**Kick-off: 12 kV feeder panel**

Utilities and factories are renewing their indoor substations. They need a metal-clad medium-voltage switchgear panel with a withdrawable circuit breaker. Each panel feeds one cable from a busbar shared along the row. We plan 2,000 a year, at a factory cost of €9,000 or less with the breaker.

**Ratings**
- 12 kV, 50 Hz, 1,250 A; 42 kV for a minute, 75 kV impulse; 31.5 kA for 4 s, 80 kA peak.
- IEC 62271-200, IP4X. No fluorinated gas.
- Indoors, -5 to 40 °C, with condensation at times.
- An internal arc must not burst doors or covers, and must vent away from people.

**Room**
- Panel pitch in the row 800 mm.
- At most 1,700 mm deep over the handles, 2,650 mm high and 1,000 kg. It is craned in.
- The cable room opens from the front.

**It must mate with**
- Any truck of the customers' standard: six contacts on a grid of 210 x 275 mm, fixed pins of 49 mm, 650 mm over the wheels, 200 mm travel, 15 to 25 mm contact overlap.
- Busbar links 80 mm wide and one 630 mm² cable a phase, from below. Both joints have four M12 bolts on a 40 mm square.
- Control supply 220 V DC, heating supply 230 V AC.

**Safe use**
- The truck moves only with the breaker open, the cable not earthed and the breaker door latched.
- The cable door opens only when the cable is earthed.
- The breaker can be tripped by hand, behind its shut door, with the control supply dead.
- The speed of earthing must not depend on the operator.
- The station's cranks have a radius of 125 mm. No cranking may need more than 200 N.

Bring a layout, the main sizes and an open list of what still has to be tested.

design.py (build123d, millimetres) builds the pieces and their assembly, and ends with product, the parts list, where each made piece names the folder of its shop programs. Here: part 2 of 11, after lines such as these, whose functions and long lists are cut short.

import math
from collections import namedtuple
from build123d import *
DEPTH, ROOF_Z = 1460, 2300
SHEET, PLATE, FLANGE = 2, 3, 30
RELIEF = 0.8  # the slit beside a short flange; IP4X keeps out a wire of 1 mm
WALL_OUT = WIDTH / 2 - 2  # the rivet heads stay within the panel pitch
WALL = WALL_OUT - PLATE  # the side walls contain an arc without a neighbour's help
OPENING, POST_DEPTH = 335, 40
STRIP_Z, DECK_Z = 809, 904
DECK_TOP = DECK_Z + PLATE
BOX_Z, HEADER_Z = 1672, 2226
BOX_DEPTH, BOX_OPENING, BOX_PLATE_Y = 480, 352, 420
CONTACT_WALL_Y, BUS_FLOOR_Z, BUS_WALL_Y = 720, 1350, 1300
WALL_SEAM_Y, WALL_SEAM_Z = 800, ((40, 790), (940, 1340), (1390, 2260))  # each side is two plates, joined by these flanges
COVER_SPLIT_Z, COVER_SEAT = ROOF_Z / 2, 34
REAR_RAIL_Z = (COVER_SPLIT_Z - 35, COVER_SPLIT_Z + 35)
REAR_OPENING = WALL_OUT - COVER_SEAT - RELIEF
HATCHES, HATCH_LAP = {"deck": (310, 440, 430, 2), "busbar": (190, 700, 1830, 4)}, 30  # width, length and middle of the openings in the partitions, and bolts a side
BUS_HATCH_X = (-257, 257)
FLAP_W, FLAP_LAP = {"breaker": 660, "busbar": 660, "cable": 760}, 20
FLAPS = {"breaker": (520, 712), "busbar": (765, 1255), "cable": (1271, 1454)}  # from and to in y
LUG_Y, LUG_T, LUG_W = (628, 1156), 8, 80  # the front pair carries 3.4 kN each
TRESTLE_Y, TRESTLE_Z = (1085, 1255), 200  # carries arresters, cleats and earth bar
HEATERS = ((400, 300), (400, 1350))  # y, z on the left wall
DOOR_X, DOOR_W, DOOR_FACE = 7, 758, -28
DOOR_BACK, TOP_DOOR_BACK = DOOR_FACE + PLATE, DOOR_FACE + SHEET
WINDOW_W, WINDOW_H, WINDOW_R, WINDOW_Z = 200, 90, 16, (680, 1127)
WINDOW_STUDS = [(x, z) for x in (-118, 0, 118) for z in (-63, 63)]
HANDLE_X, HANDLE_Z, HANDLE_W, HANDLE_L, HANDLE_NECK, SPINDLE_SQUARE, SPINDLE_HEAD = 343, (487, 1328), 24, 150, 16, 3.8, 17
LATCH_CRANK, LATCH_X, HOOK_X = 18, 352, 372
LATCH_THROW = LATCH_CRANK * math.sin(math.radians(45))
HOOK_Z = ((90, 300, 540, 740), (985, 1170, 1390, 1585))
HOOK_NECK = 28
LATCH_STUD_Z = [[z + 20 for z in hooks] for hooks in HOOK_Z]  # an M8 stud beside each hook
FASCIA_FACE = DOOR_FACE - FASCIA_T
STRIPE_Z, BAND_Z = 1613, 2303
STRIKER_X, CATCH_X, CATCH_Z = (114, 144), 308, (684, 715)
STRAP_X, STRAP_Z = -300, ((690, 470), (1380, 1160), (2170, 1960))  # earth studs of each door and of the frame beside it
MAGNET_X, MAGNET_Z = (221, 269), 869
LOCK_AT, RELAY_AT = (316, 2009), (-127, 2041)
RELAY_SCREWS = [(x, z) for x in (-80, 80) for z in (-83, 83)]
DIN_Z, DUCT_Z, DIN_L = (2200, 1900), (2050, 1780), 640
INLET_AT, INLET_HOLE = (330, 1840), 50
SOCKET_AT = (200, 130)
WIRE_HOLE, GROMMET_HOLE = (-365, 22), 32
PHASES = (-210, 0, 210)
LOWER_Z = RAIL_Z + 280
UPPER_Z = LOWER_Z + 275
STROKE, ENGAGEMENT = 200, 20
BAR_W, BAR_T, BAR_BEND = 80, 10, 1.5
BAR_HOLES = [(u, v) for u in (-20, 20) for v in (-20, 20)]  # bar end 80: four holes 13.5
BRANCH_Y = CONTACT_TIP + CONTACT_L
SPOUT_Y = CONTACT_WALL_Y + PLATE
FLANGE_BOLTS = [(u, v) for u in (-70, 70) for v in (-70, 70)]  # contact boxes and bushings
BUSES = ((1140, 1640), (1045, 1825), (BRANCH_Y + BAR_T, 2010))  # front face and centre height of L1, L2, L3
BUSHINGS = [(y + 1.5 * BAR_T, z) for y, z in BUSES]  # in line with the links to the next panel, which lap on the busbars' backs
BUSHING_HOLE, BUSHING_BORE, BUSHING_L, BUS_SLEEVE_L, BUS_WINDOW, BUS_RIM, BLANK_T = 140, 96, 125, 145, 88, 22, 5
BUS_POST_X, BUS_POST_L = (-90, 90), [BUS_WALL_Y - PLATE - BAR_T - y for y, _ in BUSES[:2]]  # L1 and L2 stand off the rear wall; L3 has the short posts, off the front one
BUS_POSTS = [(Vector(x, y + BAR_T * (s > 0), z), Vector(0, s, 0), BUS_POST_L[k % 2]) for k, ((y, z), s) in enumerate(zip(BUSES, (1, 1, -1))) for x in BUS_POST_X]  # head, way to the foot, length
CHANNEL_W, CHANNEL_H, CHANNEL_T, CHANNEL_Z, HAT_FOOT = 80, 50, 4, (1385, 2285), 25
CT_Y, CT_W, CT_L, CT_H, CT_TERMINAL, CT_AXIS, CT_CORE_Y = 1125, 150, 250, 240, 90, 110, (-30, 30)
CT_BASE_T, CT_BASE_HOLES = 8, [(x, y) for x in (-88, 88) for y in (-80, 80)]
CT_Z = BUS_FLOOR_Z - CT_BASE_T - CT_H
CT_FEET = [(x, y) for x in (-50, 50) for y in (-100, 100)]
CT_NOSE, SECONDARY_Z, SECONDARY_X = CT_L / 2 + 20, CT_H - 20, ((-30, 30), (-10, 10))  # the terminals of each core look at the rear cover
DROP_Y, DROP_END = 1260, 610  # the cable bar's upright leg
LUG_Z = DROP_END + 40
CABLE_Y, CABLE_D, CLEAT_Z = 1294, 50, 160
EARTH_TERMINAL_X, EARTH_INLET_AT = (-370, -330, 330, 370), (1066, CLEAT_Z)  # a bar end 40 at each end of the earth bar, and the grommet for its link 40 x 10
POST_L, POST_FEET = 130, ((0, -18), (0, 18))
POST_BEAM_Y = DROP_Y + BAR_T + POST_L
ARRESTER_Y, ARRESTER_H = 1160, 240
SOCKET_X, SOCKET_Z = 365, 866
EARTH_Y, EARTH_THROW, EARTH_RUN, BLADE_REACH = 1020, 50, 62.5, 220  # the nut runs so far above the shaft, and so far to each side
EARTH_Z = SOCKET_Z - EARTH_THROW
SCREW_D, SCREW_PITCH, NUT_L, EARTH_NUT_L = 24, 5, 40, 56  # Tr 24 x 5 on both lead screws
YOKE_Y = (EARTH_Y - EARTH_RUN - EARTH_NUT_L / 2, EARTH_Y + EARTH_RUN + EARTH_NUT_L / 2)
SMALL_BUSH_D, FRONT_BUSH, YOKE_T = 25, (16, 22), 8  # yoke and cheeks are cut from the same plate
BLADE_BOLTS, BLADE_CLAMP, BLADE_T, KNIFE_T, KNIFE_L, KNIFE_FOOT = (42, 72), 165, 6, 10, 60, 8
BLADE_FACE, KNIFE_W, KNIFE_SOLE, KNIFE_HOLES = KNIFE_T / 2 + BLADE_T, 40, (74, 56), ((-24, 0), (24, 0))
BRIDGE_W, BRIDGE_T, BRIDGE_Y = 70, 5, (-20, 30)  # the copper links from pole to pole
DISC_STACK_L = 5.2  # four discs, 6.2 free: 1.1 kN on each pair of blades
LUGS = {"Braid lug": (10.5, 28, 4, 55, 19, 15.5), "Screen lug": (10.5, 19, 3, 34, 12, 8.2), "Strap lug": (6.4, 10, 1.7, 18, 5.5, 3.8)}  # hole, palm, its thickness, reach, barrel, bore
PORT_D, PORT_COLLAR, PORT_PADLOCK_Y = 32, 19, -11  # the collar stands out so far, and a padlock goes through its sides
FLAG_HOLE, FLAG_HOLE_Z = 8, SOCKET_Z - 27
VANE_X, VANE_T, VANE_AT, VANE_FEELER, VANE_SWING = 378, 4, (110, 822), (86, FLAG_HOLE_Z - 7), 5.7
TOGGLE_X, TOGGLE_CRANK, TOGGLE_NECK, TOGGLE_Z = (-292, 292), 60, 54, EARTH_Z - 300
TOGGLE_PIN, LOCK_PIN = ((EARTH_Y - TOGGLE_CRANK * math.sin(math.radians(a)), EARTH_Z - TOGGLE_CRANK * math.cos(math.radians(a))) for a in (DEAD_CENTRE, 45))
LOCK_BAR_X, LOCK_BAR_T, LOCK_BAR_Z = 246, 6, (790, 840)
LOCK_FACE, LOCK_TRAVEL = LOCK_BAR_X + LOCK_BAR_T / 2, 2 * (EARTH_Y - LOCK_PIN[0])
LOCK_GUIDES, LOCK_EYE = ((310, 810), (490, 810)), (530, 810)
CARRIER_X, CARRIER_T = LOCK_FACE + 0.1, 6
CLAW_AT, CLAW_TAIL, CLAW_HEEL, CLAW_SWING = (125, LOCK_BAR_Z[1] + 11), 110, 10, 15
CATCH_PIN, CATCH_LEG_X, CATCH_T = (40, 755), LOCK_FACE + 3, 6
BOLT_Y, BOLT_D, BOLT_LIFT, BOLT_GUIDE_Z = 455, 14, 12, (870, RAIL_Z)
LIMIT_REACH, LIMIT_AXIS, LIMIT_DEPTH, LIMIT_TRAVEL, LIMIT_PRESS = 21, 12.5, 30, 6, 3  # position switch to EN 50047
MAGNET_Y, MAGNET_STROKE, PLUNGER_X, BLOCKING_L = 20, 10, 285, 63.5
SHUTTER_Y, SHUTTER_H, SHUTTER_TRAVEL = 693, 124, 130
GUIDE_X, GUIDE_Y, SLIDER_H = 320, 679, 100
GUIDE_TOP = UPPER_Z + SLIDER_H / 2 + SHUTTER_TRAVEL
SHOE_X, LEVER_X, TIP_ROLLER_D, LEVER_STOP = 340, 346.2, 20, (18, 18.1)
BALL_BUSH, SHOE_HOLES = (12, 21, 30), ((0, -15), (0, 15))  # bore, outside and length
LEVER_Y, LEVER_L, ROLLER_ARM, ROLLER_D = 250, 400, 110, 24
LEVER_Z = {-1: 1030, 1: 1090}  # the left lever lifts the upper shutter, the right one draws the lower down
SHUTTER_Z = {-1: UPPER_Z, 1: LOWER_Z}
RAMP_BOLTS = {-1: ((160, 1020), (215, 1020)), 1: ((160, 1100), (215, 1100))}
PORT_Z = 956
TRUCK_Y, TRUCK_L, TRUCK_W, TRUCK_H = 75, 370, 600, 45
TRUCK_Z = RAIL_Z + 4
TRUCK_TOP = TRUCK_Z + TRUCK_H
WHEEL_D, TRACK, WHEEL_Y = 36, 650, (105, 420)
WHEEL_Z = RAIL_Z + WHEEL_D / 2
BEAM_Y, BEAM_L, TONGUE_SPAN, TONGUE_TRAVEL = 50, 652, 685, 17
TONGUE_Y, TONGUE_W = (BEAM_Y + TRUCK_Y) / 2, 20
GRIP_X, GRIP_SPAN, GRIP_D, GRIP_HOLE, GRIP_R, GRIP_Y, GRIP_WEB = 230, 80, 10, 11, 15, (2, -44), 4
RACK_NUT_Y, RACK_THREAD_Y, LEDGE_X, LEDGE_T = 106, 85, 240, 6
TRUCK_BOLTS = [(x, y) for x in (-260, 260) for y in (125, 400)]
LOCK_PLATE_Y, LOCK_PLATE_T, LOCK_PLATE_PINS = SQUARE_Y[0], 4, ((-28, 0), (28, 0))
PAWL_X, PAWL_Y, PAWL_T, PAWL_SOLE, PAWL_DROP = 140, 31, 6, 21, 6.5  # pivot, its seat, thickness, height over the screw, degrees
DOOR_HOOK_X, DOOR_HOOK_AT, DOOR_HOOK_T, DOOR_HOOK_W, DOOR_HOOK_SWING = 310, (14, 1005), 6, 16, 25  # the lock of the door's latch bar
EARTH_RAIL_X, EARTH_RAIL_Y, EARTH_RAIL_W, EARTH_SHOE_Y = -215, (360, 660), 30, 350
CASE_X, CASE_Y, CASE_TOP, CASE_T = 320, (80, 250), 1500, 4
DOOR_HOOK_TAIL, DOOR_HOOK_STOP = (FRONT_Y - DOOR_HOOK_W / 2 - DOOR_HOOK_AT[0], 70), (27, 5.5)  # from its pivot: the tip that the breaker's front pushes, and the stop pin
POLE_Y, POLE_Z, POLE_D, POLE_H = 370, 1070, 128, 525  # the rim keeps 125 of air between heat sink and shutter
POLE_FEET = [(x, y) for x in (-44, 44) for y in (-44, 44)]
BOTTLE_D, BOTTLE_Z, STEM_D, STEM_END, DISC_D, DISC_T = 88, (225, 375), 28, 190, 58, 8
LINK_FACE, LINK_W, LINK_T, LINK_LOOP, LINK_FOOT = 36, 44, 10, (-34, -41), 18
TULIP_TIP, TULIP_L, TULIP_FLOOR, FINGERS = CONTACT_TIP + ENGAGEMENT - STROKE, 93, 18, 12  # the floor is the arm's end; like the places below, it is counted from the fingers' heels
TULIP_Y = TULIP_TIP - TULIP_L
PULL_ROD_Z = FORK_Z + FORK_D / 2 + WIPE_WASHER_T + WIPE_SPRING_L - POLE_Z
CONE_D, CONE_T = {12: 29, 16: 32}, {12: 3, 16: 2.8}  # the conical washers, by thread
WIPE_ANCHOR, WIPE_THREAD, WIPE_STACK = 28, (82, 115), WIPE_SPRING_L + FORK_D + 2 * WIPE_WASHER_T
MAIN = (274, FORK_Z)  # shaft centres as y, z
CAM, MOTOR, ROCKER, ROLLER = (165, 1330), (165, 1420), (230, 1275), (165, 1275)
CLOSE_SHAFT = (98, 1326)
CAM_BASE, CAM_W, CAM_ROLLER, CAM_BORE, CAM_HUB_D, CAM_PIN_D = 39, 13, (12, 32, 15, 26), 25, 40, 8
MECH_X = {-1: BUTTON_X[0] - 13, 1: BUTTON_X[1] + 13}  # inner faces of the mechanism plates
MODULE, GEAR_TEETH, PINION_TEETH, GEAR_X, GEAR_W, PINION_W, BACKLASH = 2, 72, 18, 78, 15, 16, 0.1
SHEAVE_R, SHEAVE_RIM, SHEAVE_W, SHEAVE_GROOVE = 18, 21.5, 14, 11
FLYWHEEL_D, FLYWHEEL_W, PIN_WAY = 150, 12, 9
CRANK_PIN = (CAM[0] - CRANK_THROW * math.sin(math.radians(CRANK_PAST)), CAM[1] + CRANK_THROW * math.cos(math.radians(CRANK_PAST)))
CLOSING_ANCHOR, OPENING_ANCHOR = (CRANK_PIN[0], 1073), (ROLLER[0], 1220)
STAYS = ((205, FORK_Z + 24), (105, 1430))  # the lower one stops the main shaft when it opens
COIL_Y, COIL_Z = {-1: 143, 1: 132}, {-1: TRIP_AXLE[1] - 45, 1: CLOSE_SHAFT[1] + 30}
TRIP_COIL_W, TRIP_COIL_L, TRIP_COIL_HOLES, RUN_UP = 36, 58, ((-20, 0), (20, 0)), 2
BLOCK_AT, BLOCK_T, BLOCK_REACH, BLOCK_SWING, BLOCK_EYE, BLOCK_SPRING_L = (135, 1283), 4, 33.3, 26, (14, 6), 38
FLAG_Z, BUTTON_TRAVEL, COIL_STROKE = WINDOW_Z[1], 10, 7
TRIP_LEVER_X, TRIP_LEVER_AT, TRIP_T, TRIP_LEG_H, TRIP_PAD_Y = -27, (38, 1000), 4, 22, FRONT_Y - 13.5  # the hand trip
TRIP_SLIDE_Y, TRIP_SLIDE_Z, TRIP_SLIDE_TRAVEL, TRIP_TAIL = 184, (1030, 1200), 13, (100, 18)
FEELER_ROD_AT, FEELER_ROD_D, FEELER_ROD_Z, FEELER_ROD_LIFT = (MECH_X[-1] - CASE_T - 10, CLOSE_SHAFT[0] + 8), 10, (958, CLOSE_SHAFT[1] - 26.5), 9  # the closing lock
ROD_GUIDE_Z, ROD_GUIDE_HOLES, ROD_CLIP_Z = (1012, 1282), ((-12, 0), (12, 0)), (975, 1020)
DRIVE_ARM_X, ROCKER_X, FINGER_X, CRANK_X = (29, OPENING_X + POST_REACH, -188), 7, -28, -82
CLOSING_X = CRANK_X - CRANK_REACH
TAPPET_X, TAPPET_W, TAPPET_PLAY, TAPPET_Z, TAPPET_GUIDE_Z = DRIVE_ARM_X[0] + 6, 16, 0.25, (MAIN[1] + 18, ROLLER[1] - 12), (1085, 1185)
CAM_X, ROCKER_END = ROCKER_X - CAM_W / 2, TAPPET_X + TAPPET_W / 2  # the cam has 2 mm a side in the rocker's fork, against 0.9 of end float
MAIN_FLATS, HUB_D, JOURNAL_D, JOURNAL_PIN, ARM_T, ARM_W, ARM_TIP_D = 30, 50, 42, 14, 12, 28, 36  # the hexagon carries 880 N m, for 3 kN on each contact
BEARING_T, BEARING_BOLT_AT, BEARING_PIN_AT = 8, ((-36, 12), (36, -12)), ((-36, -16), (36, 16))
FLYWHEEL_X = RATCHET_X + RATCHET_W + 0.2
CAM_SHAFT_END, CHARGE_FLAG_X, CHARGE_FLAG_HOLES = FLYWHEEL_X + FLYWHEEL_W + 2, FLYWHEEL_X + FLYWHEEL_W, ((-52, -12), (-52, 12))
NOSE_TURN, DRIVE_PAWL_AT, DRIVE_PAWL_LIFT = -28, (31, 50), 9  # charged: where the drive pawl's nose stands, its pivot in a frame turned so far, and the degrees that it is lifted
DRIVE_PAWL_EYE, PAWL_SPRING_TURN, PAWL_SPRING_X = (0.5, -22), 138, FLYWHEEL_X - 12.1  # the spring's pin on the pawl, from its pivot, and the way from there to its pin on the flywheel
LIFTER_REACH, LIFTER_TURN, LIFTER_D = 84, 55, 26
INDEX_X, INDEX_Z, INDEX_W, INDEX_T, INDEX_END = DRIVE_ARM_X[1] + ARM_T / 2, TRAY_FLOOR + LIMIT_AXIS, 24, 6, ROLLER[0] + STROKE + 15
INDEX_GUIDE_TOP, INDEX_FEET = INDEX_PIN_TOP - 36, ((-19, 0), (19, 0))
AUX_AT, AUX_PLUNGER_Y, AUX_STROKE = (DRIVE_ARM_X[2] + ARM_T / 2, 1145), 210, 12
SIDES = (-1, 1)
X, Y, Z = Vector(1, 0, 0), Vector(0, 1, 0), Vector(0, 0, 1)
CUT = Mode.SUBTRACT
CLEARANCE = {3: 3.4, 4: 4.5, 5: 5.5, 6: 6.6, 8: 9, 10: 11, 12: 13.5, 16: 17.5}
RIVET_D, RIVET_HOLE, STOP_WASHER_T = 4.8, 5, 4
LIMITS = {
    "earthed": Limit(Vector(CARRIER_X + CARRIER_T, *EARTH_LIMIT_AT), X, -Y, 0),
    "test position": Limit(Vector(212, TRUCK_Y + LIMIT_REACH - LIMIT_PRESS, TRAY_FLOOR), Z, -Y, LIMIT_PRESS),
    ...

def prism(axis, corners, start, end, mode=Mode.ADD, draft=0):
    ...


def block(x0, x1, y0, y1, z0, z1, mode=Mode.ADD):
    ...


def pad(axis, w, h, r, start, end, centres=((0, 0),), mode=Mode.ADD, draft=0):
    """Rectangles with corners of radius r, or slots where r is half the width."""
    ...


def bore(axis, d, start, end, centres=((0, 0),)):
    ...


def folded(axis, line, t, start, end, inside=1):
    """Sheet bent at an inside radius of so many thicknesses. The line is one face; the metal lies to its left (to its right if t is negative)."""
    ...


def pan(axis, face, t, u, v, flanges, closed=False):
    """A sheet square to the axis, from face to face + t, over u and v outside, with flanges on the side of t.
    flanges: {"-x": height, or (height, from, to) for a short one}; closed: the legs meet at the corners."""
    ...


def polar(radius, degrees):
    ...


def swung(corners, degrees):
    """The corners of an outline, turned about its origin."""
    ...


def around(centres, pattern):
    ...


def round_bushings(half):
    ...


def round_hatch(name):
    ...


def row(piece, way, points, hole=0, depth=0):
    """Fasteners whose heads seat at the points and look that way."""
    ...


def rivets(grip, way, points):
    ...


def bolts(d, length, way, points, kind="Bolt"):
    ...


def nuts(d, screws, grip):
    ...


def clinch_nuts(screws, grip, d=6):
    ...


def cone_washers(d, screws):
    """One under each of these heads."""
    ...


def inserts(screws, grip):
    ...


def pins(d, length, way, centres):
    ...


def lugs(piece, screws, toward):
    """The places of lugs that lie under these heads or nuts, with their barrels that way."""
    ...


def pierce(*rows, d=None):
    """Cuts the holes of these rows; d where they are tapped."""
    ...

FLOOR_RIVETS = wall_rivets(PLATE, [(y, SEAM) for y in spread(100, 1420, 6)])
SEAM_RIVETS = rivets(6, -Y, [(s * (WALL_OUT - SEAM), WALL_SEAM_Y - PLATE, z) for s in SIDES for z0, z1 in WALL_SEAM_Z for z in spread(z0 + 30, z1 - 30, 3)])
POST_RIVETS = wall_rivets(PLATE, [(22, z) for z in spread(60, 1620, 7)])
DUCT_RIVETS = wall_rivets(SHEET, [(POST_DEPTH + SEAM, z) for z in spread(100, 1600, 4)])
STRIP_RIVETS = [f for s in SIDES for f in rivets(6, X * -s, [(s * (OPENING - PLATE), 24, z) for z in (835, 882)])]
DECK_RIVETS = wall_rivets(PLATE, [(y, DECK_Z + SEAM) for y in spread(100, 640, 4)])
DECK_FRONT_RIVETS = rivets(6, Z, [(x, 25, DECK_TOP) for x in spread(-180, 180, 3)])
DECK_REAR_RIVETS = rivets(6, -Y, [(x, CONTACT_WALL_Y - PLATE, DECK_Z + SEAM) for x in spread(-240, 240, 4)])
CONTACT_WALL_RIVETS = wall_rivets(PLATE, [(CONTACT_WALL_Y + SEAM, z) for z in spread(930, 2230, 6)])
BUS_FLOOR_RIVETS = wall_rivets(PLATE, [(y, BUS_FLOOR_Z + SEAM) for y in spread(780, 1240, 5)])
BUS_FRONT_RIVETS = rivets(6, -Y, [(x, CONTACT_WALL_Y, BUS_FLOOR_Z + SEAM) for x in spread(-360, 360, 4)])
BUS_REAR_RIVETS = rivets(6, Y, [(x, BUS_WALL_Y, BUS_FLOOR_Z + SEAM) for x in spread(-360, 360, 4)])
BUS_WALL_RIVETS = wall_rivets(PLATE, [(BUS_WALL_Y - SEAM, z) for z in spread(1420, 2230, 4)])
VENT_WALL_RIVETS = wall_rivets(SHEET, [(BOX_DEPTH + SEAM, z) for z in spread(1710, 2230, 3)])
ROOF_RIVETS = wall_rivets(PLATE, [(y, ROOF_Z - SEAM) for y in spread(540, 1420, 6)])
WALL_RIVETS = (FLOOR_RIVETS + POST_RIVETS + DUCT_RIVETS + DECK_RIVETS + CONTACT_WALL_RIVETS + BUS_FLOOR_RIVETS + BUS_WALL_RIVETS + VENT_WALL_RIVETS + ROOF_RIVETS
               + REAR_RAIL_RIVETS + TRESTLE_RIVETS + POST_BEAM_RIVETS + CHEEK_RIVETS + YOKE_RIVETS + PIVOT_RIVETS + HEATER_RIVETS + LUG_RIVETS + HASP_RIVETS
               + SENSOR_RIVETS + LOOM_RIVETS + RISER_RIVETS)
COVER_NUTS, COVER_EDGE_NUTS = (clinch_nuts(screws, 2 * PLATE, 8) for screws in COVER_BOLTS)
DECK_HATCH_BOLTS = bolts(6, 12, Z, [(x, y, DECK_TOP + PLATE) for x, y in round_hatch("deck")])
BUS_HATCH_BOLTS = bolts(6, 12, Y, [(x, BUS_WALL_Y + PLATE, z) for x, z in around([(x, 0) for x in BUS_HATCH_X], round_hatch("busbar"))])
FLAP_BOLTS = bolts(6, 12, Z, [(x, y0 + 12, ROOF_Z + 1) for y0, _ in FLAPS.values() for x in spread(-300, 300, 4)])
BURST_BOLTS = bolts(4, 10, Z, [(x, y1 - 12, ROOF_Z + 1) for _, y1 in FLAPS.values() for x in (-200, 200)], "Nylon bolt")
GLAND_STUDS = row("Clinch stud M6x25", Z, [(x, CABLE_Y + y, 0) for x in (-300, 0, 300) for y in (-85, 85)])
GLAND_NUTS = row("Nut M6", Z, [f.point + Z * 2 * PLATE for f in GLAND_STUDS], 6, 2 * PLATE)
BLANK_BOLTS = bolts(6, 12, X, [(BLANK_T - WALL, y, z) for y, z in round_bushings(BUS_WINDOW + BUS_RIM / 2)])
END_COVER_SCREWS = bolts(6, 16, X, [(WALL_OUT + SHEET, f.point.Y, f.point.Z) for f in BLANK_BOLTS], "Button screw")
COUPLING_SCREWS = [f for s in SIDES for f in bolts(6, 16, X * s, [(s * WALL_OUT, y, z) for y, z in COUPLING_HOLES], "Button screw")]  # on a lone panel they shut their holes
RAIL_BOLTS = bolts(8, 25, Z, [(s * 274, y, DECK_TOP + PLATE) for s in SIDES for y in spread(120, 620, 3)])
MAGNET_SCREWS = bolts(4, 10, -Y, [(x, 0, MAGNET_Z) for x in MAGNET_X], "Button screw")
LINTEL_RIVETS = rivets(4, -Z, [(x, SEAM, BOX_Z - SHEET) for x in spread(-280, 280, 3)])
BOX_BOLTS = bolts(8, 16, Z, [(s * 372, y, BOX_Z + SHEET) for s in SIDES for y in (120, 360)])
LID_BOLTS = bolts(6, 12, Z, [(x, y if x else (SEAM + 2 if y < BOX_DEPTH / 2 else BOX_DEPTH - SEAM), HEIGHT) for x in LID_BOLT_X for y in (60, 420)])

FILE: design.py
LID_NUTS = [nut for f in LID_BOLTS for nut in clinch_nuts([f], SHEET + (PLATE if f.point.X else SHEET))]
DIN_SCREWS = bolts(4, 10, -Y, [(x, BOX_PLATE_Y - 1, z) for z in DIN_Z for x in (-300, 0, 300)], "Button screw")
TRUNKING_RIVETS = rivets(4, -Y, [(x, BOX_PLATE_Y - 2, z) for z in DUCT_Z for x in (-300, 0, 300)])
SOCKET_SCREWS = bolts(4, 10, Z, [(SOCKET_AT[0] + x, SOCKET_AT[1], BOX_Z + SHEET) for x in (-60, 60)], "Button screw")

# Doors; cable door first, then breaker door
WINDOW_STUD_ROWS = [row("Clinch stud M6x25", Y, [(x, DOOR_FACE, v) for x, v in around([(DOOR_X, z)], WINDOW_STUDS)]) for z in WINDOW_Z]
WINDOW_NUT_ROWS = [row("Nut M6", Y, [f.point + Y * (PLATE + 12) for f in studs]) for studs in WINDOW_STUD_ROWS]
LATCH_STUD_ROWS = [row("Latch stud", Y, [(LATCH_X, DOOR_FACE, z) for z in heights]) for heights in LATCH_STUD_Z]
HANDLE_BOLTS = bolts(6, 12, Y, [(HANDLE_X, DOOR_BACK + 8, z) for z in HANDLE_Z])
CRANK_PINS = pins(6, 10, Y, [(HANDLE_X - LATCH_THROW, DOOR_BACK + 5.4, z - LATCH_THROW) for z in HANDLE_Z])
CATCH_SCREWS = bolts(6, 16, -Y, [(CATCH_X, DOOR_FACE, z) for z in CATCH_Z], "Button screw")
CATCH_GUIDES = row("Catch guide", Y, [(CATCH_X, DOOR_BACK, z) for z in CATCH_Z])
STRIKER_SCREWS = bolts(6, 16, -Y, [(x, FASCIA_FACE, PORT_Z) for x in STRIKER_X], "Button screw")
STRIKER_GUIDES = row("Catch guide", Y, [(x, DOOR_BACK, PORT_Z) for x in STRIKER_X])
RELAY_BOLTS = bolts(4, 10, -Y, [(x, DOOR_FACE - 3, z) for x, z in around([RELAY_AT], RELAY_SCREWS)], "Button screw")
RELAY_NUTS = nuts(4, RELAY_BOLTS, 3 + SHEET)
TONGUE_BOLT = bolts(6, 12, Y, [(LOCK_AT[0], PLATE + 0.2 + PLATE, LOCK_AT[1])])
NAME_RIVETS = rivets(5, -Y, [(DOOR_X + x, -3, BAND_Z) for x in (-120, 120)])
DOOR_EARTH_STUDS = row("Earth stud", Y, [(STRAP_X, back, z) for back, (z, _) in zip((DOOR_BACK, DOOR_BACK, TOP_DOOR_BACK), STRAP_Z)])
FRAME_EARTH_STUDS = row("Earth stud", X, [(-x, 24, z) for x, (_, z) in zip((OPENING, OPENING, WALL), STRAP_Z)])
BOND_STUDS = row("Earth stud", X, [(-WALL, 200, 1760), (-OPENING, 24, 250)])  # on the painted box and post, for their wires to the earth bar
BOND_BOLTS = bolts(6, 12, -Y, [(x, TRESTLE_Y[0] - BAR_T - LUGS["Strap lug"][2], CLEAT_Z) for x in (-290, -265)])
EARTH_STUD_NUTS = [n for f in DOOR_EARTH_STUDS + FRAME_EARTH_STUDS + BOND_STUDS for n in row("Nut M6", f.way, [f.point + f.way * (1 + LUGS["Strap lug"][2])])]
STRAP_LUGS = [p for f, pair in zip(EARTH_STUD_NUTS, STRAP_Z * 2) for p in lugs("Strap lug", [f], Z * (sum(pair) - 2 * f.point.Z))]
BOND_LUGS = lugs("Strap lug", EARTH_STUD_NUTS[6:7], Y) + lugs("Strap lug", EARTH_STUD_NUTS[7:], -Z) + lugs("Strap lug", BOND_BOLTS, Z)

# Main circuit
SPOUTS = [(x, z) for z in (UPPER_Z, LOWER_Z) for x in PHASES]
SPOUT_BOLTS = bolts(10, 20, -Y, [(x, CONTACT_WALL_Y, z) for x, z in around(SPOUTS, FLANGE_BOLTS)])
BUSHING_BOLTS = bolts(10, 20, X, [(WALL_OUT, y, z) for y, z in around(BUSHINGS, FLANGE_BOLTS)])
CONTACT_SCREWS = bolts(16, 45, -Y, [(x, BRANCH_Y - 12 - CONE_T[16], z) for x, z in SPOUTS], "Cap screw")
CONTACT_WASHERS = cone_washers(16, CONTACT_SCREWS)
BUS_BOLTS = bolts(12, 40, -Y, [(x + u, y - BAR_T, z + v) for x, (y, z) in zip(PHASES, BUSES) for u, v in BAR_HOLES])
BUS_NUTS = nuts(12, BUS_BOLTS, 2 * BAR_T)
BUS_HEAD_BOLTS = [f for head, way, _ in BUS_POSTS for f in bolts(12, 30, -way, [head - way * (BAR_T + CONE_T[12])])]
BUS_FOOT_BOLTS = [f for head, way, length in BUS_POSTS for f in bolts(12, 30, way, [head + way * (length + PLATE + CHANNEL_T * (way.Y > 0) + CONE_T[12])])]
CHANNEL_RIVETS = rivets(PLATE + CHANNEL_T, Y, [(x, BUS_WALL_Y + CHANNEL_T, z) for x in BUS_POST_X for z in (1420, 1730, 2000, 2260)])
HAT_RIVETS = rivets(2 * PLATE, -Y, [(x, CONTACT_WALL_Y, BUSES[2][1] + z) for x in (-372, *BUS_POST_X, 372) for z in (-55, 55)])
CT_BOLTS = bolts(10, 25, Z, [(x, y, BUS_FLOOR_Z) for x, y in around([(x, CT_Y) for x in PHASES], CT_FEET)], "Countersunk screw")
CT_BASE_BOLTS = bolts(8, 16, -Z, [(x, y, BUS_FLOOR_Z - CT_BASE_T) for x, y in around([(x, CT_Y) for x in PHASES], CT_BASE_HOLES)])
CT_BASE_NUTS = clinch_nuts(CT_BASE_BOLTS, CT_BASE_T + PLATE, 8)
CT_BAR_BOLTS = [bolts(12, 30, -Z, [(x + u, CT_Y + s * CT_TERMINAL, CT_Z - BAR_T - CONE_T[12]) for x in PHASES for u in (-20, 20)]) for s in SIDES]
SECONDARY_BOLTS = bolts(6, 12, Y, [(x + u, CT_Y + CT_NOSE, CT_Z + SECONDARY_Z) for x in PHASES for pair in SECONDARY_X for u in pair])
POST_FOOT_BOLTS = bolts(10, 20, Y, [(x, POST_BEAM_Y + PLATE, EARTH_Z + v) for x in PHASES for _, v in POST_FEET])
KNIFE_BOLTS = bolts(10, 35, -Y, [(x + u, DROP_Y - KNIFE_FOOT, EARTH_Z) for x in PHASES for u, _ in KNIFE_HOLES])
PALM_BOLTS = bolts(12, 45, -Y, [(x + u, DROP_Y - (2 if v < 0 else 0), LUG_Z + v) for x in PHASES for u, v in BAR_HOLES])
PALM_NUTS = row("Nut M12", Y, [(f.point.X, DROP_Y + BAR_T + 14, f.point.Z) for f in PALM_BOLTS])
ARRESTER_FOOT_BOLTS = bolts(10, 20, -Z, [(x, ARRESTER_Y, TRESTLE_Z - PLATE) for x in PHASES])
ARRESTER_TOP_BOLTS = bolts(10, 20, Z, [(x, ARRESTER_Y, TRESTLE_Z + ARRESTER_H + 2) for x in PHASES])
CLEAT_BOLTS = bolts(8, 16, -Y, [(x + u, TRESTLE_Y[1] - PLATE, CLEAT_Z) for x in PHASES for u in (-38, 38)])
BRAID_BOLTS, SCREEN_BOLTS = (bolts(10, 35, -Y, [(x + u, TRESTLE_Y[0] - BAR_T - LUGS[lug][2], CLEAT_Z) for x in PHASES]) for lug, u in (("Braid lug", -20), ("Screen lug", 70)))
EARTH_BAR_BOLTS = BRAID_BOLTS + SCREEN_BOLTS
EARTH_BAR_NUTS = row("Nut M10", Y, [(f.point.X, TRESTLE_Y[0] + PLATE, CLEAT_Z) for f in EARTH_BAR_BOLTS])

# Earthing switch and shutters
BLADE_PACKS = [(x - BLADE_FACE - BRIDGE_T * (x > PHASES[0]), x + BLADE_FACE + BRIDGE_T * (x < PHASES[2])) for x in PHASES]  # the outer faces of each pole's blades and bridges
BLADE_SCREWS = bolts(10, 50, X, [(right, EARTH_Y, EARTH_Z - r) for r in BLADE_BOLTS for _, right in BLADE_PACKS])
BLADE_NUTS = row("Nut M10", -X, [(left - lug, EARTH_Y, EARTH_Z - r) for r, lug in zip(BLADE_BOLTS, (LUGS["Braid lug"][2], 0)) for left, _ in BLADE_PACKS])
BRAID_LUGS, SCREEN_LUGS = lugs("Braid lug", BLADE_NUTS[:3], -Y) + lugs("Braid lug", BRAID_BOLTS, Z), lugs("Screen lug", SCREEN_BOLTS, Z)
CLAMP_BOLTS = bolts(10, 50, X, [(x + BLADE_FACE, EARTH_Y, EARTH_Z - BLADE_CLAMP) for x in PHASES])
DISC_STACKS = row("Disc spring stack", -X, [f.point - X * 2 * BLADE_FACE for f in CLAMP_BOLTS])
CLAMP_NUTS = row("Nut M10", -X, [f.point - X * DISC_STACK_L for f in DISC_STACKS])
LIMIT_SCREWS = [bolts(4, 35, m.way, [m.seat + m.way * LIMIT_DEPTH + m.plunger.cross(m.way) * u for u in (-10, 10)], "Cap screw") for m in LIMITS.values()]
COUPLING_PINS = pins(5, 28, Z, [(SOCKET_X, y, SOCKET_Z) for y in (YOKE_Y[1] + YOKE_T + 9.1, YOKE_Y[0] - YOKE_T - 14, YOKE_Y[0] - YOKE_T - 39)])
GUIDE_BRACKET_RIVETS = rivets(6, -Y, [(s * GUIDE_X + u, CONTACT_WALL_Y - PLATE, GUIDE_TOP + 26) for s in SIDES for u in (-11, 11)])
GUIDE_BOLTS = [f for way, z in ((Z, GUIDE_TOP + PLATE), (-Z, DECK_Z)) for f in bolts(6, 12, way, [(s * GUIDE_X, GUIDE_Y, z) for s in SIDES])]
SLEEVE_PINS = pins(4, 24, Y, [(s * GUIDE_X, GUIDE_Y, (LOWER_Z + UPPER_Z) / 2) for s in SIDES])
LEVER_STOPS = [f for s in SIDES for f in pins(6, 10, X * -s, [(s * (LEVER_X + 5), LEVER_Y + LEVER_STOP[0], LEVER_Z[s] + s * LEVER_STOP[1])])]
SHUTTER_SCREWS = bolts(6, 16, Y, [(s * (GUIDE_X - 20), SHUTTER_Y + SHEET, z + v) for z in (UPPER_Z, LOWER_Z) for s in SIDES for v in (-32, 32)], "Button screw")
SHOE_SCREWS = [f for s in SIDES for f in bolts(6, 16, X * s, [(s * (SHOE_X + 6), GUIDE_Y, SHUTTER_Z[s] + v) for _, v in SHOE_HOLES], "Button screw")]
VANE_SCREW = bolts(5, 12, X, [(WALL_OUT, *VANE_AT)], "Button screw")
VANE_PIN = pins(4, 24, -X, [(VANE_X - 12, *VANE_FEELER)])

# Truck and breaker
RACK_NUT_BOLTS = bolts(6, 12, -Z, [(x, RACK_NUT_Y + y, TRUCK_Z) for x in (-22, 22) for y in (-10, 10)])
LOCK_PLATE_SCREWS = row("Guide screw", -Y, [(x, BEAM_Y, PORT_Z) for x, _ in LOCK_PLATE_PINS], depth=8)
GRIP_SCREWS = bolts(5, 12, Y, [(s * GRIP_X + u * GRIP_SPAN / 2, TONGUE_Y + GRIP_Y[0] + GRIP_WEB, PORT_Z) for s in SIDES for u in SIDES], "Button screw")
EARTH_RAIL_BOLTS = bolts(6, 12, -Z, [(EARTH_RAIL_X, y, DECK_Z) for y in (EARTH_RAIL_Y[0] + 15, EARTH_RAIL_Y[1] - 15)])
EARTH_SHOE_BOLTS = bolts(6, 12, -Z, [(EARTH_RAIL_X + x, EARTH_SHOE_Y, TRUCK_Z - SHEET) for x in (-12, 12)])
INDEX_BOLTS = bolts(6, 12, -Z, [(x, y, TRUCK_Z) for x, y in around([(INDEX_X, ROLLER[0])], INDEX_FEET)])
COLLAR_PINS = pins(5, 28, Z, [(0, y, PORT_Z) for y in (BEAM_Y - 6.1, RACK_THREAD_Y - 6.3)])
RACK_END_Y = RACK_NUT_Y + NUT_L / 2 + STROKE
RACK_END_WASHER, SHEAVE_WASHER = row("Stop washer", Y, [(0, RACK_END_Y, PORT_Z)]), row("Stop washer", -X, [(CLOSING_X - SHEAVE_W / 2 - 0.2, *CRANK_PIN)])
RACK_END_BOLT, SHEAVE_BOLT = (bolts(8, 16, f.way, [f.point + f.way * STOP_WASHER_T]) for f in RACK_END_WASHER + SHEAVE_WASHER)
WHEELS = [(s, y) for s in SIDES for y in WHEEL_Y]
AXLE_NUTS = [f for s, y in WHEELS for f in row("Nut M8", X * -s, [(s * (TRUCK_W / 2 - PLATE), y, WHEEL_Z)], 8.2, PLATE)]
CASE_BOLTS = bolts(12, 30, Z, [(x, y, TRUCK_TOP + CASE_T + CONE_T[12]) for x, y in TRUCK_BOLTS])
CASE_NUTS = nuts(12, CASE_BOLTS, CONE_T[12] + CASE_T + LEDGE_T)
POLE_BOLTS = bolts(10, 20, -Z, [(x, y, POLE_Z - CASE_T) for x, y in around([(x, POLE_Y) for x in PHASES], POLE_FEET)])
SINK_SCREWS = bolts(12, 100, Z, [(x, POLE_Y, UPPER_Z + 45) for x in PHASES], "Cap screw")
ARM_SCREWS = [f for z, length in ((UPPER_Z, 150), (LOWER_Z, 180)) for f in bolts(16, length, Y, [(x, TULIP_Y + TULIP_FLOOR + CONE_T[16], z) for x in PHASES], "Cap screw")]
ARM_WASHERS = cone_washers(16, ARM_SCREWS)
STEM_WASHERS = row("Conical washer M12", -Z, [(x, POLE_Y, POLE_Z + STEM_END - LINK_T) for x in PHASES])
MECH_BOLTS = bolts(8, 25, Y, [(MECH_X[s] + s * 26, CASE_Y[1], z) for s in SIDES for z in (1110, 1200, 1435)])
MECH_NUTS = nuts(8, MECH_BOLTS, 2 * CASE_T)
STAY_BOLTS = [f for s in SIDES for f in bolts(8, 16, X * s, [(MECH_X[s] + s * CASE_T, y, z) for y, z in (*STAYS, ROCKER)])]
MOTOR_HOLES = [polar(22, a) for a in range(45, 360, 90)]
MOTOR_SCREWS = bolts(5, 12, X, [(MECH_X[1] + CASE_T, y, z) for y, z in around([MOTOR], MOTOR_HOLES)], "Button screw")
COIL_SCREWS = (bolts(4, 10, -X, [(MECH_X[-1] - CASE_T, COIL_Y[-1] + y, COIL_Z[-1]) for y, _ in TRIP_COIL_HOLES], "Button screw")
               + bolts(4, 10, X, [(MECH_X[1] + CASE_T, COIL_Y[1] + y, COIL_Z[1]) for y in (-10, 10)], "Button screw"))
ROD_GUIDE_SCREWS = bolts(4, 10, X, [(MECH_X[-1], FEELER_ROD_AT[1] + y, z) for z in ROD_GUIDE_Z for y, _ in ROD_GUIDE_HOLES], "Button screw")
STOP_PIN = pins(5, 28, Z, [(FEELER_ROD_AT[0], CLOSE_SHAFT[0], CLOSE_SHAFT[1] - 10)])
BEARING_BOLTS = [f for s in SIDES for f in bolts(6, 12, X * -s, [(s * (CASE_X - CASE_T - BEARING_T), y, z) for y, z in around([MAIN], BEARING_BOLT_AT)])]
BEARING_PINS = [f for s in SIDES for f in pins(6, 10, X * s, [(s * (CASE_X - 5), y, z) for y, z in around([MAIN], BEARING_PIN_AT)])]
JOURNALS = [(MECH_X[s] + s * CASE_T, s) for s in SIDES] + [(s * (CASE_X - CASE_T - BEARING_T), -s) for s in SIDES]  # the face that each collar runs on, and the side where it lies
MAIN_PINS = pins(6, HUB_D, -Z, [(x, *MAIN) for x in (*PHASES, *(x + 24 for x in DRIVE_ARM_X), *(x + JOURNAL_PIN * s for x, s in JOURNALS))])
CHARGE_FLAG_SCREWS = bolts(5, 12, X, [(CHARGE_FLAG_X + SHEET, y, z) for y, z in around([CAM], CHARGE_FLAG_HOLES)], "Button screw")
CAM_PINS = pins(CAM_PIN_D, CAM_HUB_D, Y, [(x, *CAM) for x in (CAM_X + 25, FINGER_X + 18, CRANK_X + 9)]) + pins(CAM_PIN_D, CAM_HUB_D, -Y, [(FLYWHEEL_X + FLYWHEEL_W / 2, *CAM)])
PINION_PIN = pins(4, 24, -Y, [(GEAR_X + 21, *MOTOR)])
RAMP_SCREWS = [f for s in SIDES for f in bolts(6, 12, X * -s, [(s * (CASE_X - CASE_T), y, z) for y, z in RAMP_BOLTS[s]])]
FRONT_SCREWS = [f for s in SIDES for f in bolts(5, 12, X * s, [(s * (CASE_X + 1.5), CASE_Y[0] + 12, z) for z in (1200, 1450)], "Button screw")]
TAPPET_GUIDE_SCREWS = bolts(6, 16, X, [(MECH_X[1] + CASE_T, ROLLER[0] + y, z) for z in TAPPET_GUIDE_Z for y in (-12, 12)], "Button screw")
FLAG_SCREWS = bolts(4, 10, X, [(TAPPET_X + TAPPET_W / 2 + SHEET, ROLLER[0], FLAG_Z + z) for z in (0, 16)], "Button screw")
AUX_SCREWS = bolts(5, 12, Y, [(AUX_AT[0], CASE_Y[1], AUX_AT[1] + z) for z in (-50, 50)], "Button screw")
ANCHOR_NUTS = [f for s, centre in zip(SIDES, (CLOSING_ANCHOR, OPENING_ANCHOR)) for f in row("Nut M10", X * -s, [(MECH_X[s], *centre)])]
LIFTER_AT, = around([CAM], [polar(LIFTER_REACH, LIFTER_TURN)])
LIFTER_NUT = row("Nut M10", -X, [(MECH_X[1], *LIFTER_AT)])
PAWL_CENTRE, = swung([DRIVE_PAWL_AT], NOSE_TURN)  # from the cam shaft
PAWL_EYE, = around([PAWL_CENTRE], swung([DRIVE_PAWL_EYE], NOSE_TURN + DRIVE_PAWL_LIFT))
PAWL_ANCHOR, = around([PAWL_EYE], [polar(BLOCK_SPRING_L, PAWL_SPRING_TURN)])
PAWL_NECKS = [Vector(PAWL_SPRING_X, *pin) for pin in around([CAM], [PAWL_ANCHOR, PAWL_EYE])]

# Shoulder screws, by the face that the shoulder seats on
TOGGLE_PIVOTS = row("Pivot screw", -X, [(x + 3.1, *TOGGLE_PIN) for x in TOGGLE_X])
LEVER_PIVOTS = [f for s in SIDES for f in row("Pivot screw", X * -s, [(s * (LEVER_X + 6.1), LEVER_Y, LEVER_Z[s])])]
TIP_PIVOTS = [f for s in SIDES for f in row("Pivot screw", X * -s, [(s * LEVER_X, LEVER_Y + LEVER_L, LEVER_Z[s])])]
ROLLER_AXLES = [f for s in SIDES for f in row("Axle screw", X * -s, [(s * LEVER_X, LEVER_Y + ROLLER_ARM, LEVER_Z[s])])]
WHEEL_AXLES = [f for s, y in WHEELS for f in row("Axle screw", X * s, [(s * TRUCK_W / 2, y, WHEEL_Z)])]
WIPE_SCREWS = row("Wipe screw", -Z, [(x, POLE_Y, POLE_Z + PULL_ROD_Z) for x in PHASES])
WIPE_NUTS = row("Lock nut M16", -Z, [f.point - Z * WIPE_STACK for f in WIPE_SCREWS])
BLOCK_PIVOT = row("Block screw", -X, [(MECH_X[1], *BLOCK_AT)])
SLIDE_SCREWS = row("Block screw", X, [(MECH_X[-1], TRIP_SLIDE_Y, z) for z in TRIP_SLIDE_Z], depth=CASE_T)
TRIP_LEVER_PIVOT = row("Block screw", X, [(TRIP_LEVER_X - TRIP_T - 0.1, *TRIP_LEVER_AT)])
VANE_PIVOT = row("Block screw", -X, [(VANE_X + 0.1, *VANE_AT)])
LOCK_PIVOTS = row("Pivot screw", -X, [(CARRIER_X, *centre) for centre in (*LOCK_GUIDES, CLAW_AT)], depth=CARRIER_T)
LINK_PIVOTS = row("Pivot screw", X, [(LOCK_FACE, *centre) for centre in (LOCK_EYE, LOCK_PIN)])
PAWL_PIVOT = row("Pivot screw", -Y, [(PAWL_X, PAWL_Y, PORT_Z)])
HOOK_PIVOT = row("Pivot screw", X, [(DOOR_HOOK_X - 0.1, *DOOR_HOOK_AT)])
HOOK_STOP = pins(6, 10, X, [HOOK_PIVOT[0].point + Vector(0, *DOOR_HOOK_STOP)])
DRIVE_PAWL_PIVOT = row("Pivot screw", -X, [(FLYWHEEL_X, *centre) for centre in around([CAM], [PAWL_CENTRE])])
CATCH_STUD = row("Axle screw", -X, [(CATCH_LEG_X, *CATCH_PIN)])

# Threaded inserts of the resin castings
SPOUT_INSERTS, BUSHING_INSERTS = inserts(SPOUT_BOLTS, PLATE), inserts(BUSHING_BOLTS, PLATE)
CT_INSERTS, POLE_INSERTS = inserts(CT_BOLTS, CT_BASE_T), inserts(POLE_BOLTS, CASE_T)
SECONDARY_INSERTS = row("Secondary terminal", Y, [f.point for f in SECONDARY_BOLTS])
POST_INSERTS = [f for k in (0, 2, 4) for f in inserts(KNIFE_BOLTS[k:k + 2], KNIFE_FOOT + BAR_T) + inserts(POST_FOOT_BOLTS[k:k + 2], PLATE)]


# ======== Cubicle
def handed(part, side):
    """The piece as built for the right side, or its mirror image for the left."""
    return part if side > 0 else mirror(part, Plane.YZ)


def on_right(fixes, side):
    """The fasteners of that side, brought over to the right."""
    flip = lambda v: Vector(side * v.X, v.Y, v.Z)
    return [f._replace(point=flip(f.point), way=flip(f.way)) for f in fixes if f.point.X * side > 0]

def seam_flanges(way):
    """way: -1 for the plate before the seam, 1 for the one behind it."""
    for heights in WALL_SEAM_Z:
        folded("z", [(WALL_OUT, WALL_SEAM_Y + way * 10), (WALL_OUT, WALL_SEAM_Y), (WALL_OUT - FLANGE, WALL_SEAM_Y)], -way * PLATE, *heights)
    between = [0, *(z for z0, z1 in WALL_SEAM_Z for z in (z0 - RELIEF, z1 + RELIEF)), ROOF_Z]
    for heights in zip(between[::2], between[1::2]):
        block(WALL, WALL_OUT, WALL_SEAM_Y + way * 0.2, WALL_SEAM_Y + way * 10, *heights)


def beside_flange(top, flange):
    """Before and behind a short top flange, a side sheet runs on to its full height."""
    for y0, y1 in ((0, flange[0] - RELIEF), (flange[1] + RELIEF, BOX_DEPTH)):
        block(WALL, WALL_OUT, y0, y1, top - 10, top)


def front_wall(side):
    seat = (80, BOX_DEPTH - 40)  # of the low-voltage box
    with BuildPart() as wall:
        block(WALL, WALL_OUT, 0, WALL_SEAM_Y - 2 * PLATE, 0, ROOF_Z)
        block(WALL, WALL_OUT, 0, BOX_DEPTH, BOX_Z - 2 * PLATE, ROOF_Z, CUT)
        folded("y", [(WALL_OUT, BOX_Z - 10), (WALL_OUT, BOX_Z), (WALL_OUT - 42, BOX_Z)], PLATE, *seat)
        beside_flange(BOX_Z, seat)
        seam_flanges(-1)
        pierce(on_right(WALL_RIVETS + SEAM_RIVETS + BOX_BOLTS + VANE_SCREW + COUPLING_SCREWS, side))
    return handed(wall.part, side)


def rear_wall(side):
    """The right one carries the bushings. The left one has a window that clears the neighbour's sleeves and the heads of its bushing bolts."""
    with BuildPart() as wall:
        for heights in ((0, REAR_RAIL_Z[0] - RELIEF), (REAR_RAIL_Z[1] + RELIEF, ROOF_Z)):  # a flange for each rear cover
            pan("x", WALL_OUT, -PLATE, (WALL_SEAM_Y + 2 * PLATE, DEPTH), (0, ROOF_Z), {"+y": (COVER_SEAT, *heights)})
        block(WALL, WALL_OUT, DEPTH - 10, DEPTH, *REAR_RAIL_Z)
        seam_flanges(1)
        if side > 0:
            bore("x", BUSHING_HOLE, WALL, WALL_OUT, BUSHINGS)
            for (y0, z0), (y1, z1) in zip(BUSHINGS, BUSHINGS[1:]):  # slits, so that no steel ring closes round one phase
                prism("x", [(y0 - 2.5, z0), (y0 + 2.5, z0), (y1 + 2.5, z1), (y1 - 2.5, z1)], WALL, WALL_OUT, CUT)
        else:
            prism("x", [(y, z, 8) for y, z in round_bushings(BUS_WINDOW)], WALL, WALL_OUT, CUT)
            pierce(on_right(BLANK_BOLTS, side), d=6)
        bore("x", INLET_HOLE, WALL, WALL_OUT, [EARTH_INLET_AT])
        pierce(on_right(WALL_RIVETS + SEAM_RIVETS + BUSHING_BOLTS + END_COVER_SCREWS + COVER_NUTS + COUPLING_SCREWS, side))
    return handed(wall.part, side)


def make_left_front_wall():
    return front_wall(-1)


def make_right_front_wall():
    return front_wall(1)


def make_left_rear_wall():
    return rear_wall(-1)


def make_right_rear_wall():
    return rear_wall(1)


def front_post(side):
    with BuildPart() as post:
        folded("z", [(OPENING, POST_DEPTH), (OPENING, 0), (WALL, 0), (WALL, POST_DEPTH)], PLATE, 0, BOX_Z)
        pierce(on_right(POST_RIVETS + STRIP_RIVETS, side))
        if side > 0:
            pad("y", 8, 2 * HOOK_NECK, 0, 0, PLATE, [(HOOK_X - PLATE / 2, z + HOOK_NECK) for hooks in HOOK_Z for z in hooks], CUT)
            bore("y", PORT_D + 0.2, 0, PLATE, [(SOCKET_X, SOCKET_Z)])
            bore("y", FLAG_HOLE, 0, PLATE, [(SOCKET_X, FLAG_HOLE_Z)])
            bore("x", 9, OPENING, OPENING + PLATE, [(MAGNET_Y, MAGNET_Z)])
    return handed(post.part, side)


def make_left_post():
    return front_post(-1)


def make_right_post():
    return front_post(1)


def duct_cover(side):
    """Closes the post into an earthed duct for the control wires."""
    with BuildPart() as cover:
        folded("z", [(OPENING, POST_DEPTH), (WALL, POST_DEPTH), (WALL, POST_DEPTH + FLANGE)], SHEET, 0, BOX_Z)
        holes = [(PORT_D + 0.5, SOCKET_Z)] if side > 0 else [(GROMMET_HOLE, z) for z in (SOCKET_Z, *(z for _, z in HEATERS))]
        for d, z in holes:
            bore("y", d, POST_DEPTH, POST_DEPTH + SHEET, [(SOCKET_X, z)])
        if side > 0:
            block(SOCKET_X - 8, VANE_X + 3, POST_DEPTH, POST_DEPTH + SHEET, FLAG_HOLE_Z - 19, FLAG_HOLE_Z + 7, CUT)  # its upper edge stops the earthing vane
        pierce(on_right(DUCT_RIVETS, side))
    return handed(cover.part, side)


def make_left_duct_cover():
    return duct_cover(-1)


def make_right_duct_cover():
    return duct_cover(1)


def notch_for_posts(z):
    for s in SIDES:
        block(s * (OPENING - 0.5), s * WALL, 0, POST_DEPTH + SHEET + 0.5, z, z + PLATE, CUT)


def rear_corners(z):
    """Between its flanges, floor or roof runs on into the corners of the walls."""
    near, far = DEPTH - 10 + RELIEF, DEPTH - PLATE
    for s in SIDES:
        prism("z", [(s * (REAR_OPENING + RELIEF), near), (s * WALL, near), (s * WALL, far, PLATE), (s * (REAR_OPENING + RELIEF), far)], z, z + PLATE)


def make_floor():
    with BuildPart() as floor:
        side = (FLANGE, 75, DEPTH - 10)
        pan("z", 0, PLATE, (-WALL, WALL), (0, DEPTH), {"-x": side, "+x": side, "-y": (FLANGE, 0.5 - OPENING, OPENING - 0.5), "+y": (FLANGE, -REAR_OPENING, REAR_OPENING)})
        rear_corners(0)
        notch_for_posts(0)
        pad("z", 560, 130, 10, 0, PLATE, [(0, CABLE_Y)], CUT)
        bore("z", 14, 0, PLATE, [(x, y) for x in (-350, 350) for y in (120, DEPTH - 60)])  # anchors M12
        pierce(FLOOR_RIVETS, GLAND_NUTS, COVER_EDGE_NUTS)
    return floor.part


def make_gland_plate():
    with BuildPart() as plate:
        pad("z", 640, 200, 6, 0, PLATE)
        bore("z", 60, 0, PLATE, [(x, 0) for x in PHASES])
        bore("z", CLEARANCE[6], 0, PLATE, [(f.point.X, f.point.Y - CABLE_Y) for f in GLAND_STUDS])
    return plate.part


def make_cross_member():
    """Both lower doors seal on its face, which rises flush with the deck."""
    with BuildPart() as member:
        end = (POST_DEPTH, STRIP_Z + 2 * PLATE, DECK_Z)
        pan("y", 0, PLATE, (-OPENING, OPENING), (STRIP_Z, DECK_TOP), {"-x": end, "+x": end, "-z": POST_DEPTH})
        bore("x", 9, OPENING - PLATE, OPENING, [(MAGNET_Y, MAGNET_Z)])
        pierce(STRIP_RIVETS, MAGNET_SCREWS)
    return member.part


def make_deck_ledge():
    """Welded behind the cross member."""
    half = OPENING - 3 * PLATE
    with BuildPart() as ledge:
        block(-half, half, PLATE, POST_DEPTH, DECK_Z - PLATE, DECK_Z)
        pierce(DECK_FRONT_RIVETS)
    return ledge.part


def make_lintel():
    """The upper edge of the breaker door shuts on it."""
    with BuildPart() as lintel:
        folded("x", [(FLANGE, BOX_Z), (0, BOX_Z), (0, BOX_Z - FLANGE)], SHEET, 0.5 - OPENING, OPENING - 0.5)
        pierce(LINTEL_RIVETS)
    return lintel.part


def hatchway(name, axis, face, places=(0,)):
    w, h, middle, _ = HATCHES[name]
    pad(axis, w, h, 10, face - PLATE, face, [(x, middle) for x in places], CUT)


def hatch(name, axis, face):
    w, h, middle, _ = HATCHES[name]
    with BuildPart() as cover:
        pad(axis, w + 2 * HATCH_LAP, h + 2 * HATCH_LAP, 10, face, face + PLATE, [(0, middle)])
        bore(axis, CLEARANCE[6], face, face + PLATE, round_hatch(name))
    return cover.part


def make_deck_hatch():
    """With the truck out, it unbolts to give the cable jointer headroom."""
    return hatch("deck", "z", DECK_TOP)


def make_busbar_hatch():
    """Behind the upper rear cover; it unbolts for work on the busbars' joints."""
    return hatch("busbar", "y", BUS_WALL_Y)


def make_deck():
    with BuildPart() as deck:
        side = (FLANGE, 75, CONTACT_WALL_Y - 2 * PLATE)
        pan("z", DECK_Z, PLATE, (-WALL, WALL), (8, CONTACT_WALL_Y), {"-x": side, "+x": side, "+y": FLANGE})
        notch_for_posts(DECK_Z)
        bore("z", 22.5, DECK_Z, DECK_TOP, [(LOCK_BAR_X, BOLT_Y)])
        hatchway("deck", "z", DECK_TOP)
        pierce(DECK_RIVETS, DECK_FRONT_RIVETS, DECK_REAR_RIVETS, RAIL_BOLTS, GUIDE_BOLTS, EARTH_RAIL_BOLTS)
        pierce(DECK_HATCH_BOLTS, d=6)
    return deck.part


def make_contact_wall():
    with BuildPart() as wall:
        side = (FLANGE, DECK_Z, ROOF_Z - FLANGE - 2)
        pan("y", CONTACT_WALL_Y, PLATE, (-WALL, WALL), (DECK_Z, ROOF_Z - PLATE), {"-x": side, "+x": side, "+z": FLANGE})
        bore("y", 142, CONTACT_WALL_Y, SPOUT_Y, SPOUTS)
        pad("y", 2 * PHASES[2], 3, 0, CONTACT_WALL_Y, SPOUT_Y, [(0, LOWER_Z), (0, UPPER_Z)], CUT)  # slits against eddy currents
        pierce(CONTACT_WALL_RIVETS, DECK_REAR_RIVETS, BUS_FRONT_RIVETS, SPOUT_BOLTS, GUIDE_BRACKET_RIVETS, HAT_RIVETS)
    return wall.part


def make_busbar_floor():
    with BuildPart() as floor:
        side = (FLANGE, CONTACT_WALL_Y + FLANGE + 2, BUS_WALL_Y - FLANGE - 2)
        pan("z", BUS_FLOOR_Z, PLATE, (-WALL, WALL), (SPOUT_Y, BUS_WALL_Y - PLATE), {"-x": side, "+x": side, "-y": FLANGE, "+y": FLANGE})
        pierce(BUS_FLOOR_RIVETS, BUS_FRONT_RIVETS, BUS_REAR_RIVETS, CT_BASE_NUTS)
    return floor.part


def make_busbar_wall():
    with BuildPart() as wall:
        side = (FLANGE, BUS_FLOOR_Z, ROOF_Z - FLANGE - 2)
        pan("y", BUS_WALL_Y, -PLATE, (-WALL, WALL), (BUS_FLOOR_Z, ROOF_Z - PLATE), {"-x": side, "+x": side, "+z": FLANGE})
        hatchway("busbar", "y", BUS_WALL_Y, BUS_HATCH_X)
        pierce(BUS_WALL_RIVETS, BUS_REAR_RIVETS, CHANNEL_RIVETS, BUS_FOOT_BOLTS)
        pierce(BUS_HATCH_BOLTS, d=6)
        pierce(FLAP_BOLTS, d=8)
    return wall.part


def make_vent_wall():
    with BuildPart() as wall:
        side = (FLANGE, BOX_Z, ROOF_Z - FLANGE - 2)
        pan("y", BOX_DEPTH, SHEET, (-WALL, WALL), (BOX_Z, ROOF_Z - PLATE), {"-x": side, "+x": side, "+z": (FLANGE, 2 * PLATE - WALL, WALL - 2 * PLATE)})
        pierce(VENT_WALL_RIVETS)
    return wall.part


def make_roof():
    with BuildPart() as roof:
        side = (FLANGE, BOX_DEPTH, DEPTH - 10)
        pan("z", ROOF_Z, -PLATE, (-WALL, WALL), (BOX_DEPTH, DEPTH), {"-x": side, "+x": side, "+y": (FLANGE, -REAR_OPENING, REAR_OPENING)})
        rear_corners(ROOF_Z - PLATE)
        for room, (y0, y1) in FLAPS.items():
            pad("z", FLAP_W[room] - 2 * FLAP_LAP, y1 - y0 - 52, 8, ROOF_Z - PLATE, ROOF_Z, [(0, (y0 + y1) / 2)], CUT)
        pad("z", 2 * LUG_T + RELIEF, LUG_W + RELIEF, 0, ROOF_Z - FLANGE, ROOF_Z, [(s * WALL, y) for s in SIDES for y in LUG_Y], CUT)
        pierce(ROOF_RIVETS, COVER_EDGE_NUTS)
        pierce(FLAP_BOLTS, d=6)
        pierce(BURST_BOLTS, d=4)
    return roof.part
